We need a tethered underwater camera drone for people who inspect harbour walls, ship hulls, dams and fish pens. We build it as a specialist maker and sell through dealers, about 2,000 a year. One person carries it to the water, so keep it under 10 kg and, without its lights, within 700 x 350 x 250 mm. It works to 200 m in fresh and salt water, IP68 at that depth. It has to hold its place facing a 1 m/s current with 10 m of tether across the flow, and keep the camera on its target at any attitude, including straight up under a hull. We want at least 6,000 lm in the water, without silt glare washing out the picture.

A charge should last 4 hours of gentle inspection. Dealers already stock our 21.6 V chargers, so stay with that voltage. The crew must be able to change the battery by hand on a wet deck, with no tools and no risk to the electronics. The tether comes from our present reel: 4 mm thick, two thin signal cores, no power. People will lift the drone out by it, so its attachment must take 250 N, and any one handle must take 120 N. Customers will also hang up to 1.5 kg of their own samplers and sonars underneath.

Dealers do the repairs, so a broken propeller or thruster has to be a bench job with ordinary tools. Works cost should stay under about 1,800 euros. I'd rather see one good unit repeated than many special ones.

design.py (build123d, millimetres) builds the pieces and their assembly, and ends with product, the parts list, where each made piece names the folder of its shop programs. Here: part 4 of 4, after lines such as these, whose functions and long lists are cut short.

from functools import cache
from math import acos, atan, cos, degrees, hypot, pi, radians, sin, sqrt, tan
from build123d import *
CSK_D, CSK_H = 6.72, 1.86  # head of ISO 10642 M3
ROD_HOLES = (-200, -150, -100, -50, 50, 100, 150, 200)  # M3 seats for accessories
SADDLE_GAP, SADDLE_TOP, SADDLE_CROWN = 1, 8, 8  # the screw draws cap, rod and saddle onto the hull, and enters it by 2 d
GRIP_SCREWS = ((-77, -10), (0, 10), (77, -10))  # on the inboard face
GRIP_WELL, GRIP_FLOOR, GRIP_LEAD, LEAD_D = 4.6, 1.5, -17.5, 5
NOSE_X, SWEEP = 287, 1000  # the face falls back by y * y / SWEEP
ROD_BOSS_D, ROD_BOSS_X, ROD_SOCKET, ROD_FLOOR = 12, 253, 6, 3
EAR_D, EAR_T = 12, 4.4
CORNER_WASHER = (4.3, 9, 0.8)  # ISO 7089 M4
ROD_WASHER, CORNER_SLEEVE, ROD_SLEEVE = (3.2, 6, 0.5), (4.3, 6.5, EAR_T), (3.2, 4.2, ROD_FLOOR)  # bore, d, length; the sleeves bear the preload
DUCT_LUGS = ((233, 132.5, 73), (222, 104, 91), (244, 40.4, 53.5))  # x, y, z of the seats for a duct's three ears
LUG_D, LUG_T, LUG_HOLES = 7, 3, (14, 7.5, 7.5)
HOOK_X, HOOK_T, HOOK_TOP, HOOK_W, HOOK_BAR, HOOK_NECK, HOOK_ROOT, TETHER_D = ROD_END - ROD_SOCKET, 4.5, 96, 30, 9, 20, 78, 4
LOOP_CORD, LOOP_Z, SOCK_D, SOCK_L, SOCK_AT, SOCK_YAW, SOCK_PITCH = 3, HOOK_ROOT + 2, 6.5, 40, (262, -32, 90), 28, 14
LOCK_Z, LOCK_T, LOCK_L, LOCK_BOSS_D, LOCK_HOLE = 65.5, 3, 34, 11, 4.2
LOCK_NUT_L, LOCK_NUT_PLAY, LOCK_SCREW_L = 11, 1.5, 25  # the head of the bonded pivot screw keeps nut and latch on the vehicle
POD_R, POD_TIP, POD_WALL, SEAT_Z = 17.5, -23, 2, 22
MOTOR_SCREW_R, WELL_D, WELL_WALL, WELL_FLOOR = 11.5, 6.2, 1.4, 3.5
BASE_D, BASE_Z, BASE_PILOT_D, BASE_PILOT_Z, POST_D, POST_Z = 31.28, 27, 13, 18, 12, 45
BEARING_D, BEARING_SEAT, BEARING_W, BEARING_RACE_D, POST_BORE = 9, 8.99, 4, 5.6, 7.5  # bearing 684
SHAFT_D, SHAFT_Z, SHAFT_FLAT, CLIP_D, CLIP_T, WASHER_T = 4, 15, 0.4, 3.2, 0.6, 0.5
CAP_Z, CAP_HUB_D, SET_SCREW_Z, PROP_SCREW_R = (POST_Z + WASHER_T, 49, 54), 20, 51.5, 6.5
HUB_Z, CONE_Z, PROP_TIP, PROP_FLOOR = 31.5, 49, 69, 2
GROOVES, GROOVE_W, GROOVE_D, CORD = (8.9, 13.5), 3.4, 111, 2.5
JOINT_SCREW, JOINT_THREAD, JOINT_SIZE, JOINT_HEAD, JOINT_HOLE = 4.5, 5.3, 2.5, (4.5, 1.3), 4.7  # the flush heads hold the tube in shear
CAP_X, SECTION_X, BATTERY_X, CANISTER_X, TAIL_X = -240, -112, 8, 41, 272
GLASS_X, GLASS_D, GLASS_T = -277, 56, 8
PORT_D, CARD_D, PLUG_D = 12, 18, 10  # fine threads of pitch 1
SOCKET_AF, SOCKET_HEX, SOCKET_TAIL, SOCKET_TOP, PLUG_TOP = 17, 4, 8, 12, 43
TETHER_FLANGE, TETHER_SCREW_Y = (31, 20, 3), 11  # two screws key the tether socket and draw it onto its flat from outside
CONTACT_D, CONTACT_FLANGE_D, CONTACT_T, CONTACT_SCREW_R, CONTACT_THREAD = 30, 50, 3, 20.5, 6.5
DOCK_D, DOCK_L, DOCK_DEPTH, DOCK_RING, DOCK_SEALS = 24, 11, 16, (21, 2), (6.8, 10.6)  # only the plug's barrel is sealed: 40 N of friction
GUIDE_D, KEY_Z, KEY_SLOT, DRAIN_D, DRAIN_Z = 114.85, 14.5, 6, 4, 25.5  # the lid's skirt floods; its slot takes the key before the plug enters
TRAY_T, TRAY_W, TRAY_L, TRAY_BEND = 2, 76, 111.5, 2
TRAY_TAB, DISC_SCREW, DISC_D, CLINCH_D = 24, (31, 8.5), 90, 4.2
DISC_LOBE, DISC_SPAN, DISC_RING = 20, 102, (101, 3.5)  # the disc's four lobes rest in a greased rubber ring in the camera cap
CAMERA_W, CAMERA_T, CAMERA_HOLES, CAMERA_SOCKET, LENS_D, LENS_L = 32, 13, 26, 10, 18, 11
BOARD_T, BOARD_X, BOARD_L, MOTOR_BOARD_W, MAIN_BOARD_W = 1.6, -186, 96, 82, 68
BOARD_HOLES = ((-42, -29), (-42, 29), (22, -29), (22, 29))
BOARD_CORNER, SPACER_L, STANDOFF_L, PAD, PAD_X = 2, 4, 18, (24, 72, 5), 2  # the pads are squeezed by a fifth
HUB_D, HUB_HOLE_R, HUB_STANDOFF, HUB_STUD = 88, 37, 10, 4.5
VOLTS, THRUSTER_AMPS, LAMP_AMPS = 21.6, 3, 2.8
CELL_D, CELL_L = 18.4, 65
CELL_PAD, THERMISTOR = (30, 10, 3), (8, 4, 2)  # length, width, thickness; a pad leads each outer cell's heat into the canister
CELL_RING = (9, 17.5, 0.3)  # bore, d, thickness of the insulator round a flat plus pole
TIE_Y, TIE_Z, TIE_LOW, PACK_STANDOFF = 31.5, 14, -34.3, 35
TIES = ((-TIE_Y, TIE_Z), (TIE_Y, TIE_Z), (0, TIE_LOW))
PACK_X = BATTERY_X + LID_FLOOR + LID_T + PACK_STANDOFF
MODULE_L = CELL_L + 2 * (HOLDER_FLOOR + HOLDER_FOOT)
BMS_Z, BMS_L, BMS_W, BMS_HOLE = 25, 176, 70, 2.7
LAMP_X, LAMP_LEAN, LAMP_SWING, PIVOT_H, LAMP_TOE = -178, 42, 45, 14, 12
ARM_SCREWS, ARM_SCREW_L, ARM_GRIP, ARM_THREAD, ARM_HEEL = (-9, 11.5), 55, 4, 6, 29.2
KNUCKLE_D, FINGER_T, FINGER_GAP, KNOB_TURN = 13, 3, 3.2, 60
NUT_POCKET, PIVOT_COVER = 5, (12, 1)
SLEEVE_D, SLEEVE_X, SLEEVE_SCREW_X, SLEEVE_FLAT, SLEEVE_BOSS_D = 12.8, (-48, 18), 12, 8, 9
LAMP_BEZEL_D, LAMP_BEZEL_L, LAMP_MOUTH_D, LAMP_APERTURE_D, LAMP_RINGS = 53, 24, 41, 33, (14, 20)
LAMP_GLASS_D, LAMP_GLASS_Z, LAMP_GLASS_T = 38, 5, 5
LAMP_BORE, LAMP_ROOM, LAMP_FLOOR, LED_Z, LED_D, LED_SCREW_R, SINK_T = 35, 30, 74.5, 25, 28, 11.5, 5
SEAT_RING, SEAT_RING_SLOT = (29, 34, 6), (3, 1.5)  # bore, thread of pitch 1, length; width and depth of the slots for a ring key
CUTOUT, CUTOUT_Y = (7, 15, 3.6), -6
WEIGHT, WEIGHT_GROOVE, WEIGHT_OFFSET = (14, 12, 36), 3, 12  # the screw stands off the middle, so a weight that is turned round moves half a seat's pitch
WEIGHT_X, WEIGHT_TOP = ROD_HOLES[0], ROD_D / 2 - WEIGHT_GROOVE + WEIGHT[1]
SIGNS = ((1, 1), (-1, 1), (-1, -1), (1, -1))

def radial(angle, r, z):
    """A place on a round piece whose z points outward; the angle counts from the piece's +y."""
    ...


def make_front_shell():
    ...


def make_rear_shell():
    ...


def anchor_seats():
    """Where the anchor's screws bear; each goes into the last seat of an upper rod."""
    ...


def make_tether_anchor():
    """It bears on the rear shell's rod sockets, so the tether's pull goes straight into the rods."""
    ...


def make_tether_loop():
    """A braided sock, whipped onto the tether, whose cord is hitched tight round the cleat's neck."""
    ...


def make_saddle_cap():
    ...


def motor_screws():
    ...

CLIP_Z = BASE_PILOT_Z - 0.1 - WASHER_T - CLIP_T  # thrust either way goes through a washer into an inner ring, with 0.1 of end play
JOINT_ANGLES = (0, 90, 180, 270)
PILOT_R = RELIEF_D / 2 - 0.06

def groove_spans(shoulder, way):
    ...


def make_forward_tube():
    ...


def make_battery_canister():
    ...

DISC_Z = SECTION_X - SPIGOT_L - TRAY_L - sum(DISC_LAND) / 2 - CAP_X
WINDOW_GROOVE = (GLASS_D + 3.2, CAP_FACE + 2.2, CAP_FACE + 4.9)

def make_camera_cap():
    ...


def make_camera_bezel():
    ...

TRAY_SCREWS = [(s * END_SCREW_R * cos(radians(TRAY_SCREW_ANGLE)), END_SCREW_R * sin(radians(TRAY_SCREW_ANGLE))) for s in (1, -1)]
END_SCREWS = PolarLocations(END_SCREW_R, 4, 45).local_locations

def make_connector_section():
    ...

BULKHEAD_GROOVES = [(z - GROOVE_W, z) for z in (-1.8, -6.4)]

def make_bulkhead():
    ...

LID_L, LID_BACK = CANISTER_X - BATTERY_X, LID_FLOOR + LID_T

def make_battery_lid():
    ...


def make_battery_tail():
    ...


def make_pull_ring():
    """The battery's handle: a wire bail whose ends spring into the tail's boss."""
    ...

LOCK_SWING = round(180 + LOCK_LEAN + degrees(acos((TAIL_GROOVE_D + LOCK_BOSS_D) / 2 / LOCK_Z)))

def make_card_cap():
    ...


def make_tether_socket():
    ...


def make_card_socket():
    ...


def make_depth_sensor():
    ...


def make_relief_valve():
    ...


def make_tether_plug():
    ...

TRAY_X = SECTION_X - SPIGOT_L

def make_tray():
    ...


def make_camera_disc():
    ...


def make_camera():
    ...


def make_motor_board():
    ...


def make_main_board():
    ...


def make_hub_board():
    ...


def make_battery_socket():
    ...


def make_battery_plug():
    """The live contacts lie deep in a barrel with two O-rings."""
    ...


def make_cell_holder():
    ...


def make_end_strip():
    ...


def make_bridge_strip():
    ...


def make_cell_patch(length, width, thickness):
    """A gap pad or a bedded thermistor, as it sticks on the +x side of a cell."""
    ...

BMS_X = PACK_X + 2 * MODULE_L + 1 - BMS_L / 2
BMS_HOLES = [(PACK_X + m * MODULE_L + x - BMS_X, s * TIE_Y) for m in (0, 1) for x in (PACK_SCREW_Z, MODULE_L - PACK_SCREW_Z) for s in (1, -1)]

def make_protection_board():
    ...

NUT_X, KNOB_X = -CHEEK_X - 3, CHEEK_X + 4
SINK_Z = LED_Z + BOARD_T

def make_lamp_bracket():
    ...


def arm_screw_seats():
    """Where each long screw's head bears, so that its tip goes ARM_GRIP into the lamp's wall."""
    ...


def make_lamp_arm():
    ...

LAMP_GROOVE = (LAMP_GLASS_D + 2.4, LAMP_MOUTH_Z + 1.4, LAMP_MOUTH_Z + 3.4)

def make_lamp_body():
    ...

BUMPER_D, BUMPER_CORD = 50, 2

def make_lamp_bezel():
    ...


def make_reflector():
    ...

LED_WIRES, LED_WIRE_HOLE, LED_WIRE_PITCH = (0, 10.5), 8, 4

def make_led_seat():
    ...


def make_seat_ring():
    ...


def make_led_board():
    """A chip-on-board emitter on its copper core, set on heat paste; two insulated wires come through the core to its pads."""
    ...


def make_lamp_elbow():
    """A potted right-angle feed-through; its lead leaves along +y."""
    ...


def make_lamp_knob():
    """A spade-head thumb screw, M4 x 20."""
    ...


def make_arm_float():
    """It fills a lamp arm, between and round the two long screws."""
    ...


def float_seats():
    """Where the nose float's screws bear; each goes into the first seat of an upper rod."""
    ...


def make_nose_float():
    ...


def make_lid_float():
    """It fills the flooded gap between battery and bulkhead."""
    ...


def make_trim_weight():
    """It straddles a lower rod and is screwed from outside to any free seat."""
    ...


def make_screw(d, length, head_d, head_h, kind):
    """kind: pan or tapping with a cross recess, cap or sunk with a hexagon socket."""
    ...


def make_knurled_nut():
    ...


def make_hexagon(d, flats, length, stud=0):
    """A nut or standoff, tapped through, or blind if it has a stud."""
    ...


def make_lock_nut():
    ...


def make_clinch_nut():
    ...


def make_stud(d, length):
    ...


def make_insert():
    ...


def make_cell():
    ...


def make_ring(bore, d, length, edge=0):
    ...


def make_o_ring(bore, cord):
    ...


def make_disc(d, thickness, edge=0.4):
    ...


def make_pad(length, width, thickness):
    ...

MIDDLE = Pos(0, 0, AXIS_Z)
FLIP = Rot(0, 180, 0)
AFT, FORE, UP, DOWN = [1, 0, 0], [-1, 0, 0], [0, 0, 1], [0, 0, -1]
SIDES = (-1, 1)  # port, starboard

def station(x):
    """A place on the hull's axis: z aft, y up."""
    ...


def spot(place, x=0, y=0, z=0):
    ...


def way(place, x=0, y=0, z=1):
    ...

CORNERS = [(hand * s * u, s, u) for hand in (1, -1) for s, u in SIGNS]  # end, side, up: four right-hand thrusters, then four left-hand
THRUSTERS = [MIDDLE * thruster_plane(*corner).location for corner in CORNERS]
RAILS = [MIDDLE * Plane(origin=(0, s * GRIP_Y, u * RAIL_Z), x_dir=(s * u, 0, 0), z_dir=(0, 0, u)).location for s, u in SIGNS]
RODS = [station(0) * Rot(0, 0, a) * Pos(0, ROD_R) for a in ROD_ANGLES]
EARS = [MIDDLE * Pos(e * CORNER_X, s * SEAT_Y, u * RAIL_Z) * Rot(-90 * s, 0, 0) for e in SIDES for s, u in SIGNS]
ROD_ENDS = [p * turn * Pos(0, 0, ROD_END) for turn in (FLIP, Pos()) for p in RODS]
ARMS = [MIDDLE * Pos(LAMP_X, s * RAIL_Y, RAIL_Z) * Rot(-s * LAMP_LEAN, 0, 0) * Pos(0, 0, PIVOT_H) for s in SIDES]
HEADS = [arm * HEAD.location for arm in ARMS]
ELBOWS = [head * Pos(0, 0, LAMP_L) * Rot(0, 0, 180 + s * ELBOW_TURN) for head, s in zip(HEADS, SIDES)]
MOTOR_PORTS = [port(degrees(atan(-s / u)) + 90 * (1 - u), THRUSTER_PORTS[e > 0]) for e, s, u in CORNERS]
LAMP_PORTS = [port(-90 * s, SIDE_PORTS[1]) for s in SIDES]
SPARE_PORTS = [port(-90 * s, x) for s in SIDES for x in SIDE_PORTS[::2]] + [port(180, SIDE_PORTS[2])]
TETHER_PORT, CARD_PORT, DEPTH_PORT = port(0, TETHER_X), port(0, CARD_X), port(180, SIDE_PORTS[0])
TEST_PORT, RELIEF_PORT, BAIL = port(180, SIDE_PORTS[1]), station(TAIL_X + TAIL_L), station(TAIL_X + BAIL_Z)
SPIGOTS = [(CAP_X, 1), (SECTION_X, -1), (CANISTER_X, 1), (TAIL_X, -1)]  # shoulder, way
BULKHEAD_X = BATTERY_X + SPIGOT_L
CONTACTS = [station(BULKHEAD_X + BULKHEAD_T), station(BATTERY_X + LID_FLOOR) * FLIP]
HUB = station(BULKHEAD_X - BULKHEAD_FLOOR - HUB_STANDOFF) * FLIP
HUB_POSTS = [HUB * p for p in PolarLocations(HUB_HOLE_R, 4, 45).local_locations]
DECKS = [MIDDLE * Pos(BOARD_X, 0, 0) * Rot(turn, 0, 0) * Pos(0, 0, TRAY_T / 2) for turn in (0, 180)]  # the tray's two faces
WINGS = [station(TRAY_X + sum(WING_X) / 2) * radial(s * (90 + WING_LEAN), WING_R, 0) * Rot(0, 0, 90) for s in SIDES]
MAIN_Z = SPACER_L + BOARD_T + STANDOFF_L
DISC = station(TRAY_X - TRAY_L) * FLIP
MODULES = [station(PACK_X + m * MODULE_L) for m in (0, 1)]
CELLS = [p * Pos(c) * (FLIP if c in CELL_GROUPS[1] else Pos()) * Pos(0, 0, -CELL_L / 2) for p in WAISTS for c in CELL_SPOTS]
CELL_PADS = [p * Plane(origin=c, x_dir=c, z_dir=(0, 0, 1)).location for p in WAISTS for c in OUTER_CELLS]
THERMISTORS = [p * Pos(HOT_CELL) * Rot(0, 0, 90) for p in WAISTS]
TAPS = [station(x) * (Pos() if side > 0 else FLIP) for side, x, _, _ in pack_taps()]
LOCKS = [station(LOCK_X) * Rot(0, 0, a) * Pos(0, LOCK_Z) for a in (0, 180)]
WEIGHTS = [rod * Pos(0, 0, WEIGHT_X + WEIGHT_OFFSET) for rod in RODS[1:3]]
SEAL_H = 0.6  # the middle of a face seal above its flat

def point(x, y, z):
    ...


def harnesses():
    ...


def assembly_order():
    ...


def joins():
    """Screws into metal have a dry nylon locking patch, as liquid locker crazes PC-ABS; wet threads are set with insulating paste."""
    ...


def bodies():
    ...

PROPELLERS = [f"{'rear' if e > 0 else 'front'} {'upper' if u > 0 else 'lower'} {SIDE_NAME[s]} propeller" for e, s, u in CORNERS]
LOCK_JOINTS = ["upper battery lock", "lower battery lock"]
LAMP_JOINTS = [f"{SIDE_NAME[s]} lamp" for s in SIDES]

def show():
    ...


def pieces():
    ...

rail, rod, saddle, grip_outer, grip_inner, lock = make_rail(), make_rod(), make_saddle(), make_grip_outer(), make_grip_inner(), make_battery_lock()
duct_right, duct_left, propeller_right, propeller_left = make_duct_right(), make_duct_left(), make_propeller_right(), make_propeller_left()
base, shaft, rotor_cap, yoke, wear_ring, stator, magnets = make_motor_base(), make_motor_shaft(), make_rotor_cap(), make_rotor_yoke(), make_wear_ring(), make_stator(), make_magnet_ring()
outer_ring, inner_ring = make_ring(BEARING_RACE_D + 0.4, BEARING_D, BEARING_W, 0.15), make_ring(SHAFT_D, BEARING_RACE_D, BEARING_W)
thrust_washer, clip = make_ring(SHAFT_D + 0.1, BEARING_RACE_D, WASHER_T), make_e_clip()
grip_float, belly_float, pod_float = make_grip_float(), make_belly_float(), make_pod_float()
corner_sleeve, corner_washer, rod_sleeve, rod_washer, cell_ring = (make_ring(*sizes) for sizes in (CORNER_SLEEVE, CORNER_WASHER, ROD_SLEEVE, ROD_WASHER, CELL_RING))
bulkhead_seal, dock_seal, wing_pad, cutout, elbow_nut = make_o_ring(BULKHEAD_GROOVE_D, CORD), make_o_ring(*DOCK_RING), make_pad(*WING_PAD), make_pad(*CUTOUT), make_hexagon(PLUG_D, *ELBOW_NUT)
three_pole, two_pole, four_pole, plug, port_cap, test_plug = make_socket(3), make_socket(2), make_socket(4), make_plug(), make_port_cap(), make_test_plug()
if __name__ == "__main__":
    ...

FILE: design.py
    hull_seal, socket_seal, plug_seal, contact_seal = make_o_ring(GROOVE_D, CORD), make_o_ring(PORT_D, 1.5), make_o_ring(PLUG_D, 1.5), make_o_ring(CONTACT_D, 1.5)
    motor_board, pad, spacer, cap_gasket = make_motor_board(), make_pad(*PAD), make_ring(3.2, 6, SPACER_L), make_ring(6, 11, 1)
    stack_standoff, hub_standoff, pack_standoff, nut = make_hexagon(3, 5.5, STANDOFF_L), make_hexagon(3, 5.5, HUB_STANDOFF, HUB_STUD), make_hexagon(4, 8, PACK_STANDOFF, 5), make_hexagon(4, 7, 3.2)
    holder, end_strip, bridge_strip, cell, tie_rod = make_cell_holder(), make_end_strip(), make_bridge_strip(), make_cell(), make_stud(4, 160)
    bracket, arm, lamp_body, lamp_bezel, reflector, led_seat, led_board = make_lamp_bracket(), make_lamp_arm(), make_lamp_body(), make_lamp_bezel(), make_reflector(), make_led_seat(), make_led_board()
    lamp_glass, lamp_seal, bumper, elbow, knob = make_disc(LAMP_GLASS_D, LAMP_GLASS_T), make_o_ring(LAMP_GLASS_D, 1.5), make_o_ring(BUMPER_D, BUMPER_CORD), make_lamp_elbow(), make_lamp_knob()
    wire_bush, lock_nut, clinch_nut = make_ring(LED_WIRE_HOLE - 1, LED_WIRE_HOLE - 0.06, SINK_T), make_lock_nut(), make_clinch_nut()
    arm_float, trim_weight, saddle_cap, seat_ring, pivot_cover = make_arm_float(), make_trim_weight(), make_saddle_cap(), make_seat_ring(), make_disc(*PIVOT_COVER, 0.3)
    bracket_screw, lock_screw = (make_screw(4, length, 8, 3.1, "pan") for length in (16, LOCK_SCREW_L))
    cell_pad, thermistor = make_cell_patch(*CELL_PAD), make_cell_patch(*THERMISTOR)
    cap_screw = {length: make_screw(3, length, 5.5, 3, "cap") for length in (5, 8, 12, 16, 25, ARM_SCREW_L)}
    pan_screw = {length: make_screw(3, length, 5.6, 2.4, "pan") for length in (6, 8, 20)}
    sunk_screw, hull_screw = make_screw(3, 8, CSK_D, CSK_H, "sunk"), make_screw(JOINT_SIZE, 4, *JOINT_HEAD, "cap")
    corner_screw, small_screw, set_screw = make_screw(4, 12, 8, 3.1, "pan"), make_screw(2.5, 6, 5, 2.1, "pan"), make_stud(3, 8)
    duct_screw, grip_screw, knurled_nut, insert = make_screw(2.9, 9.5, 5.5, 2.4, "tapping"), make_screw(2.2, 6.5, 4.2, 1.8, "tapping"), make_knurled_nut(), make_insert()
    bearing_z = (BASE_PILOT_Z, POST_Z - BEARING_W)

    assembly = Compound(children=[
        station(SECTION_X) * make_connector_section(),  # Connector section-1
        station(CAP_X) * make_forward_tube(),  # Forward tube-1
        station(CAP_X) * make_camera_cap(),  # Camera cap-1
        station(-NOSE_X) * make_camera_bezel(),  # Camera bezel-1
        station(GLASS_X) * make_disc(GLASS_D, GLASS_T),  # Window-1
        station(CAP_X + sum(WINDOW_GROOVE[1:]) / 2) * make_o_ring(GLASS_D, 2),  # Window seal-1
        *[station(sum(span) / 2) * hull_seal for joint in SPIGOTS for span in groove_spans(*joint)],  # Hull seal
        *[station(x) * radial(a, PILOT_R, s * JOINT_SCREW) * hull_screw for x, s in SPIGOTS for a in JOINT_ANGLES],  # Hull screw
        MIDDLE * Rot(0, 0, 180) * make_front_shell(),  # Front shell-1
        MIDDLE * make_rear_shell(),  # Rear shell-1
        *[p * rail for p in RAILS],  # Rail
        *[p * corner_sleeve for p in EARS],  # Corner sleeve
        *[p * Pos(0, 0, EAR_T) * corner_washer for p in EARS],  # Corner washer
        *[p * Pos(0, 0, EAR_T + CORNER_WASHER[2]) * corner_screw for p in EARS],  # Corner screw
        *[p * turn * grip_float for p in RAILS for turn in (Pos(), Rot(0, 0, 180))],  # Grip float
        *[p * belly_float for p in RAILS],  # Belly float
        *[p * grip_outer for p in RAILS],  # Grip outer
        *[p * grip_inner for p in RAILS],  # Grip inner
        *[p * Pos(x, -GRIP_FLOOR, z) * Rot(90, 0, 0) * grip_screw for p in RAILS for x, z in GRIP_SCREWS],  # Grip screw
        *[p * rod for p in RODS],  # Rod
        *[p * rod_sleeve for p in ROD_ENDS],  # Rod sleeve
        *[p * Pos(0, 0, ROD_FLOOR) * rod_washer for p in ROD_ENDS],  # Rod washer
        *[p * Pos(0, 0, ROD_FLOOR + ROD_WASHER[2]) * cap_screw[12] for p in ROD_ENDS],  # Rod screw
        *[p * saddle for p in RODS],  # Saddle
        *[p * saddle_cap for p in RODS],  # Saddle cap
        *[p * radial(0, SADDLE_TOP, 0) * cap_screw[25] for p in RODS],  # Saddle screw
        MIDDLE * make_tether_anchor(),  # Tether anchor-1
        MIDDLE * make_tether_loop(),  # Tether loop-1
        *[MIDDLE * p * pan_screw[8] for p in anchor_seats()],  # Anchor screw
        MIDDLE * make_nose_float(),  # Nose float-1
        *[MIDDLE * p * pan_screw[20] for p in float_seats()],  # Float screw
        *[p * trim_weight for p in WEIGHTS],  # Trim weight
        *[p * radial(0, WEIGHT_TOP, -WEIGHT_OFFSET) * cap_screw[16] for p in WEIGHTS],  # Trim screw
        *[p * duct_right for p in THRUSTERS[:4]],  # Duct right
        *[p * duct_left for p in THRUSTERS[4:]],  # Duct left
        *[p * pod_float for p in THRUSTERS],  # Pod float
        *[MIDDLE * Pos(e * (x - LUG_T), s * y, u * z) * Rot(0, -90 * e, 0) * duct_screw for e, s, u in CORNERS for x, y, z in DUCT_LUGS],  # Duct screw
        *[p * propeller_right for p in THRUSTERS[:4]],  # Propeller right
        *[p * propeller_left for p in THRUSTERS[4:]],  # Propeller left
        *[p * Pos(s * PROP_SCREW_R, 0, CAP_Z[2] + PROP_FLOOR) * cap_screw[8] for p in THRUSTERS for s in SIDES],  # Propeller screw
        *[p * base for p in THRUSTERS],  # Motor base
        *[p * s * Pos(0, 0, SEAT_Z - WELL_FLOOR) * FLIP * cap_screw[8] for p in THRUSTERS for s in motor_screws()],  # Motor screw
        *[p * stator for p in THRUSTERS],  # Stator
        *[p * wear_ring for p in THRUSTERS],  # Wear ring
        *[p * Pos(0, 0, z) * outer_ring for p in THRUSTERS for z in bearing_z],  # Bearing outer
        *[p * Pos(0, 0, z) * inner_ring for p in THRUSTERS for z in bearing_z],  # Bearing inner
        *[p * shaft for p in THRUSTERS],  # Motor shaft
        *[p * Pos(0, 0, z) * thrust_washer for p in THRUSTERS for z in (CLIP_Z + CLIP_T, POST_Z)],  # Thrust washer
        *[p * Pos(0, 0, CLIP_Z) * clip for p in THRUSTERS],  # Shaft clip
        *[p * rotor_cap for p in THRUSTERS],  # Rotor cap
        *[p * radial(0, SHAFT_D / 2 - SHAFT_FLAT + 8, SET_SCREW_Z) * set_screw for p in THRUSTERS],  # Set screw
        *[p * yoke for p in THRUSTERS],  # Rotor yoke
        *[p * magnets for p in THRUSTERS],  # Magnet ring
        *[p * three_pole for p in MOTOR_PORTS],  # Thruster socket
        *[p * two_pole for p in LAMP_PORTS],  # Lamp socket
        *[p * four_pole for p in SPARE_PORTS],  # Accessory socket
        TETHER_PORT * make_tether_socket(),  # Tether socket-1
        *[TETHER_PORT * Pos(s * TETHER_SCREW_Y, 0, TETHER_FLANGE[2]) * sunk_screw for s in SIDES],  # Tether screw
        *[p * Pos(0, 0, SEAL_H) * socket_seal for p in MOTOR_PORTS + LAMP_PORTS + SPARE_PORTS + [TETHER_PORT]],  # Socket seal
        *[p * plug for p in MOTOR_PORTS],  # Thruster plug
        *[p * plug for p in LAMP_PORTS],  # Lamp plug
        TETHER_PORT * make_tether_plug(),  # Tether plug-1
        *[p * Pos(0, 0, SOCKET_HEX) * port_cap for p in SPARE_PORTS],  # Port cap
        *[p * Pos(0, 0, SOCKET_TOP) * cap_gasket for p in SPARE_PORTS],  # Cap gasket
        CARD_PORT * make_card_socket(),  # Card socket-1
        CARD_PORT * Pos(0, 0, SEAL_H) * make_o_ring(CARD_D, 1.5),  # Card seal-1
        CARD_PORT * Pos(0, 0, SOCKET_HEX) * make_card_cap(),  # Card cap-1
        CARD_PORT * Pos(0, 0, SOCKET_TOP) * make_ring(15, 21, 1),  # Card gasket-1
        DEPTH_PORT * make_depth_sensor(),  # Depth sensor-1
        TEST_PORT * test_plug,  # Test plug-1
        RELIEF_PORT * make_relief_valve(),  # Relief valve-1
        *[p * Pos(0, 0, SEAL_H) * plug_seal for p in [DEPTH_PORT, TEST_PORT, RELIEF_PORT] + ELBOWS],  # Plug seal
        MIDDLE * Pos(TRAY_X, 0, 0) * make_tray(),  # Tray-1
        *[station(TRAY_X - TRAY_T) * FLIP * Pos(y, z) * pan_screw[8] for y, z in TRAY_SCREWS],  # Tray screw
        *[p * Pos(PAD_X, 0) * pad for p in DECKS],  # Thermal pad
        *[p * wing_pad for p in WINGS],  # Wing pad
        *[p * Pos(x, y) * spacer for p in DECKS for x, y in BOARD_HOLES],  # Board spacer
        *[p * Pos(0, 0, SPACER_L) * motor_board for p in DECKS],  # Motor board
        *[DECKS[1] * Pos(x, y, SPACER_L + BOARD_T) * pan_screw[20] for x, y in BOARD_HOLES],  # Stack screw
        *[DECKS[0] * Pos(x, y, SPACER_L + BOARD_T) * stack_standoff for x, y in BOARD_HOLES],  # Stack standoff
        DECKS[0] * Pos(0, 0, MAIN_Z) * make_main_board(),  # Main board-1
        *[DECKS[0] * Pos(x, y, MAIN_Z + BOARD_T) * pan_screw[6] for x, y in BOARD_HOLES],  # Board screw
        *[p * Pos(0, 0, BOARD_T) * pan_screw[6] for p in HUB_POSTS],  # Board screw
        *[DISC * Pos(s * DISC_SCREW[0], DISC_SCREW[1], TRAY_T) * pan_screw[6] for s in SIDES],  # Board screw
        *[DISC * Pos(s * DISC_SCREW[0], DISC_SCREW[1], -TRAY_T) * FLIP * clinch_nut for s in SIDES],  # Clinch nut
        DISC * make_camera_disc(),  # Camera disc-1
        station(CAP_X + DISC_Z) * make_o_ring(*DISC_RING),  # Disc ring-1
        DISC * Pos(0, 0, TRAY_T) * make_camera(),  # Camera-1
        *[DISC * FLIP * Pos(s * CAMERA_HOLES / 2, u * CAMERA_HOLES / 2) * small_screw for s, u in SIGNS],  # Camera screw
        DISC * Pos(0, -29, TRAY_T) * make_pad(36, 16, 5),  # Desiccant-1
        station(BULKHEAD_X) * make_bulkhead(),  # Bulkhead-1
        *[station(BULKHEAD_X + sum(span) / 2) * bulkhead_seal for span in BULKHEAD_GROOVES],  # Bulkhead seal
        *[CONTACTS[0] * p * sunk_screw for p in END_SCREWS],  # Bulkhead screw
        *[p * Pos(0, 0, -HUB_STANDOFF) * hub_standoff for p in HUB_POSTS],  # Hub standoff
        HUB * make_hub_board(),  # Hub board-1
        CONTACTS[0] * make_battery_socket(),  # Battery socket-1
        CONTACTS[1] * make_battery_plug(),  # Battery plug-1
        *[p * Pos(0, 0, SEAL_H) * contact_seal for p in CONTACTS],  # Contact seal
        *[CONTACTS[1] * Pos(0, 0, z) * dock_seal for z in DOCK_SEALS],  # Dock seal
        station(BATTERY_X) * radial(0, GUIDE_D / 2, KEY_Z) * cap_screw[5],  # Key screw-1
        *[p * Pos(s * CONTACT_SCREW_R, 0, CONTACT_T) * sunk_screw for p in CONTACTS for s in SIDES],  # Contact screw
        station(BATTERY_X) * make_battery_lid(),  # Battery lid-1
        CONTACTS[1] * make_lid_float(),  # Lid float-1
        station(CANISTER_X) * make_battery_canister(),  # Battery canister-1
        station(TAIL_X) * make_battery_tail(),  # Battery tail-1
        BAIL * make_pull_ring(),  # Pull ring-1
        *[station(BATTERY_X + LID_BACK) * Pos(*tie) * pack_standoff for tie in TIES],  # Pack standoff
        *[station(PACK_X + 153) * Pos(*tie) * tie_rod for tie in TIES],  # Tie rod
        *[MODULES[1] * Pos(*tie, MODULE_L) * lock_nut for tie in TIES],  # Tie nut
        *[p * turn * holder for p in MODULES for turn in (Pos(), Pos(0, 0, MODULE_L) * FLIP)],  # Cell holder
        *[p * cell for p in CELLS],  # Cell
        *[p * Pos(0, 0, CELL_L - CELL_RING[2]) * cell_ring for p in CELLS],  # Cell ring
        *[TAPS[k] * end_strip for k in (0, 3, 4, 7)],  # End strip
        *[TAPS[k] * bridge_strip for k in (1, 2, 5, 6)],  # Bridge strip
        *[p * cell_pad for p in CELL_PADS],  # Cell pad
        *[p * thermistor for p in THERMISTORS],  # Thermistor
        MIDDLE * Pos(BMS_X, 0, BMS_Z) * make_protection_board(),  # Protection board-1
        *[MIDDLE * Pos(BMS_X + x, y, BMS_Z + BOARD_T) * grip_screw for x, y in BMS_HOLES],  # Pack screw
        *[p * insert for p in LOCKS],  # Lock insert
        *[p * lock for p in LOCKS],  # Battery lock
        *[p * Pos(0, 0, LOCK_T) * knurled_nut for p in LOCKS],  # Lock nut
        *[p * Pos(0, 0, LOCK_T + LOCK_NUT_L + LOCK_NUT_PLAY) * lock_screw for p in LOCKS],  # Lock screw
        *[p * bracket for p in ARMS],  # Lamp bracket
        *[p * Pos(SLEEVE_SCREW_X, s * SLEEVE_FLAT, -PIVOT_H) * Rot(-90 * s, 0, 0) * bracket_screw for p, s in zip(ARMS, SIDES)],  # Bracket screw
        *[p * Plane.YZ.offset(NUT_X).location * FLIP * nut for p in ARMS],  # Pivot nut
        *[p * Plane.YZ.offset(NUT_X - NUT_POCKET).location * FLIP * pivot_cover for p in ARMS],  # Pivot cover
        *[p * Pos(KNOB_X, 0, 0) * Rot(0, 90, s * KNOB_TURN) * knob for p, s in zip(ARMS, SIDES)],  # Lamp knob
        *[p * arm for p in ARMS],  # Lamp arm
        *[p * Pos(s) * FLIP * cap_screw[ARM_SCREW_L] for p in ARMS for s in arm_screw_seats()],  # Arm screw
        *[p * arm_float for p in ARMS],  # Arm float
        *[p * lamp_body for p in HEADS],  # Lamp body
        *[p * lamp_bezel for p in HEADS],  # Lamp bezel
        *[p * Pos(0, 0, z) * bumper for p in HEADS for z in LAMP_RINGS],  # Bumper ring
        *[p * Pos(0, 0, LAMP_GLASS_Z) * lamp_glass for p in HEADS],  # Lamp glass
        *[p * Pos(0, 0, sum(LAMP_GROOVE[1:]) / 2) * lamp_seal for p in HEADS],  # Lamp seal
        *[p * reflector for p in HEADS],  # Reflector
        *[p * Pos(0, 0, SINK_Z) * led_seat for p in HEADS],  # LED seat
        *[p * Pos(0, 0, SINK_Z - SEAT_RING[2]) * seat_ring for p in HEADS],  # Seat ring
        *[p * Pos(*LED_WIRES, SINK_Z) * wire_bush for p in HEADS],  # Wire bush
        *[p * Pos(0, 0, SINK_Z) * FLIP * led_board for p in HEADS],  # LED board
        *[p * Pos(s * LED_SCREW_R, 0, LED_Z) * FLIP * small_screw for p in HEADS for s in SIDES],  # LED screw
        *[p * Pos(0, CUTOUT_Y, SINK_Z + SINK_T) * cutout for p in HEADS],  # Lamp cut-out
        *[p * elbow for p in ELBOWS],  # Lamp elbow

        *[p * Pos(0, 0, LAMP_FLOOR) * FLIP * elbow_nut for p in HEADS],  # Elbow nut
    ])  # fmt: skip

    product = {
        "name": "Eight-thruster underwater camera vehicle",
        "yearly": 2000,
        "pieces": pieces(),
        "bodies": bodies(),
        "joins": joins(),
        "joints": [{"name": name, "type": "hinge", "on": "frame", "moves": f"rotor {k}", "at": spot(p, z=BASE_Z), "axis": way(p)} for k, (name, p) in enumerate(zip(PROPELLERS, THRUSTERS), 1)]
        + [
            {"name": name, "type": "hinge", "on": "frame", "moves": f"lamp {k}", "at": spot(p), "axis": AFT, "range": [-LAMP_SWING, LAMP_SWING], "holds_by": [f"Lamp bracket-{k}", f"Lamp arm-{k}"]}  # the knob draws the cheeks onto the lugs
            for k, (name, p) in enumerate(zip(LAMP_JOINTS, ARMS), 1)
        ]
        + [
            {"name": name, "type": "hinge", "on": "frame", "moves": f"lock {k}", "at": spot(p, z=LOCK_T / 2), "axis": AFT, "range": [0, LOCK_SWING], "holds_by": [f"Lock nut-{k}", f"Battery lock-{k}"]}
            for k, (name, p) in enumerate(zip(LOCK_JOINTS, LOCKS), 1)
        ]
        + [{"name": "pull ring", "type": "hinge", "on": "frame", "moves": "pull ring", "at": spot(BAIL), "axis": [0, -1, 0], "slack": True}],
        "stops": [{"joint": name, "at": s * LAMP_SWING, "between": [f"Lamp arm-{k}", f"Lamp bracket-{k}"]} for k, name in enumerate(LAMP_JOINTS, 1) for s in SIDES]
        + [{"joint": name, "at": at, "between": [f"Battery lock-{k}", "Battery tail-1"]} for k, name in enumerate(LOCK_JOINTS, 1) for at in (0, LOCK_SWING)],
        # Direct drive, flooded and cooled by the water, 0.053 N m per ampere: 15 N of thrust at 3 A and 2400 rpm, 3000 rpm at most
        "drives": [{"joint": name, "by": [f"Stator-{k}", f"Magnet ring-{k}"], "rated": 0.16, "peak": 0.32, "speed": 18000} for k, name in enumerate(PROPELLERS, 1)],
        "tools": [{"on": "Rod-2", "at": spot(RODS[1], z=ROD_HOLES[4]), "payload_kg": 1.5}],  # an accessory bridges both lower rods and brings its own float
        "balances": True,  # it swims, level and just buoyant with two trim weights in fresh water; the sea takes six more on the lower rods' free seats
        "harnesses": harnesses(),
        "order": assembly_order(),
        "show": show(),
        # It is lifted out of the water by its tether and carried by a grip. A charge lasts 4 hours at a mean 75 W.
        "spec": {"size": [608, None, None], "grams": 8000, "volts": VOLTS, "ip": 68, "run_hours": 4, "loads": [{"on": "Tether anchor-1", "newtons": 250, "way": AFT, "at": point(HOOK_X - HOOK_T, 0, LOOP_Z)}, *({"on": "Grip outer-1", "newtons": 120, "way": pull} for pull in (UP, [0, 0.9, 0.44]))]},
    }
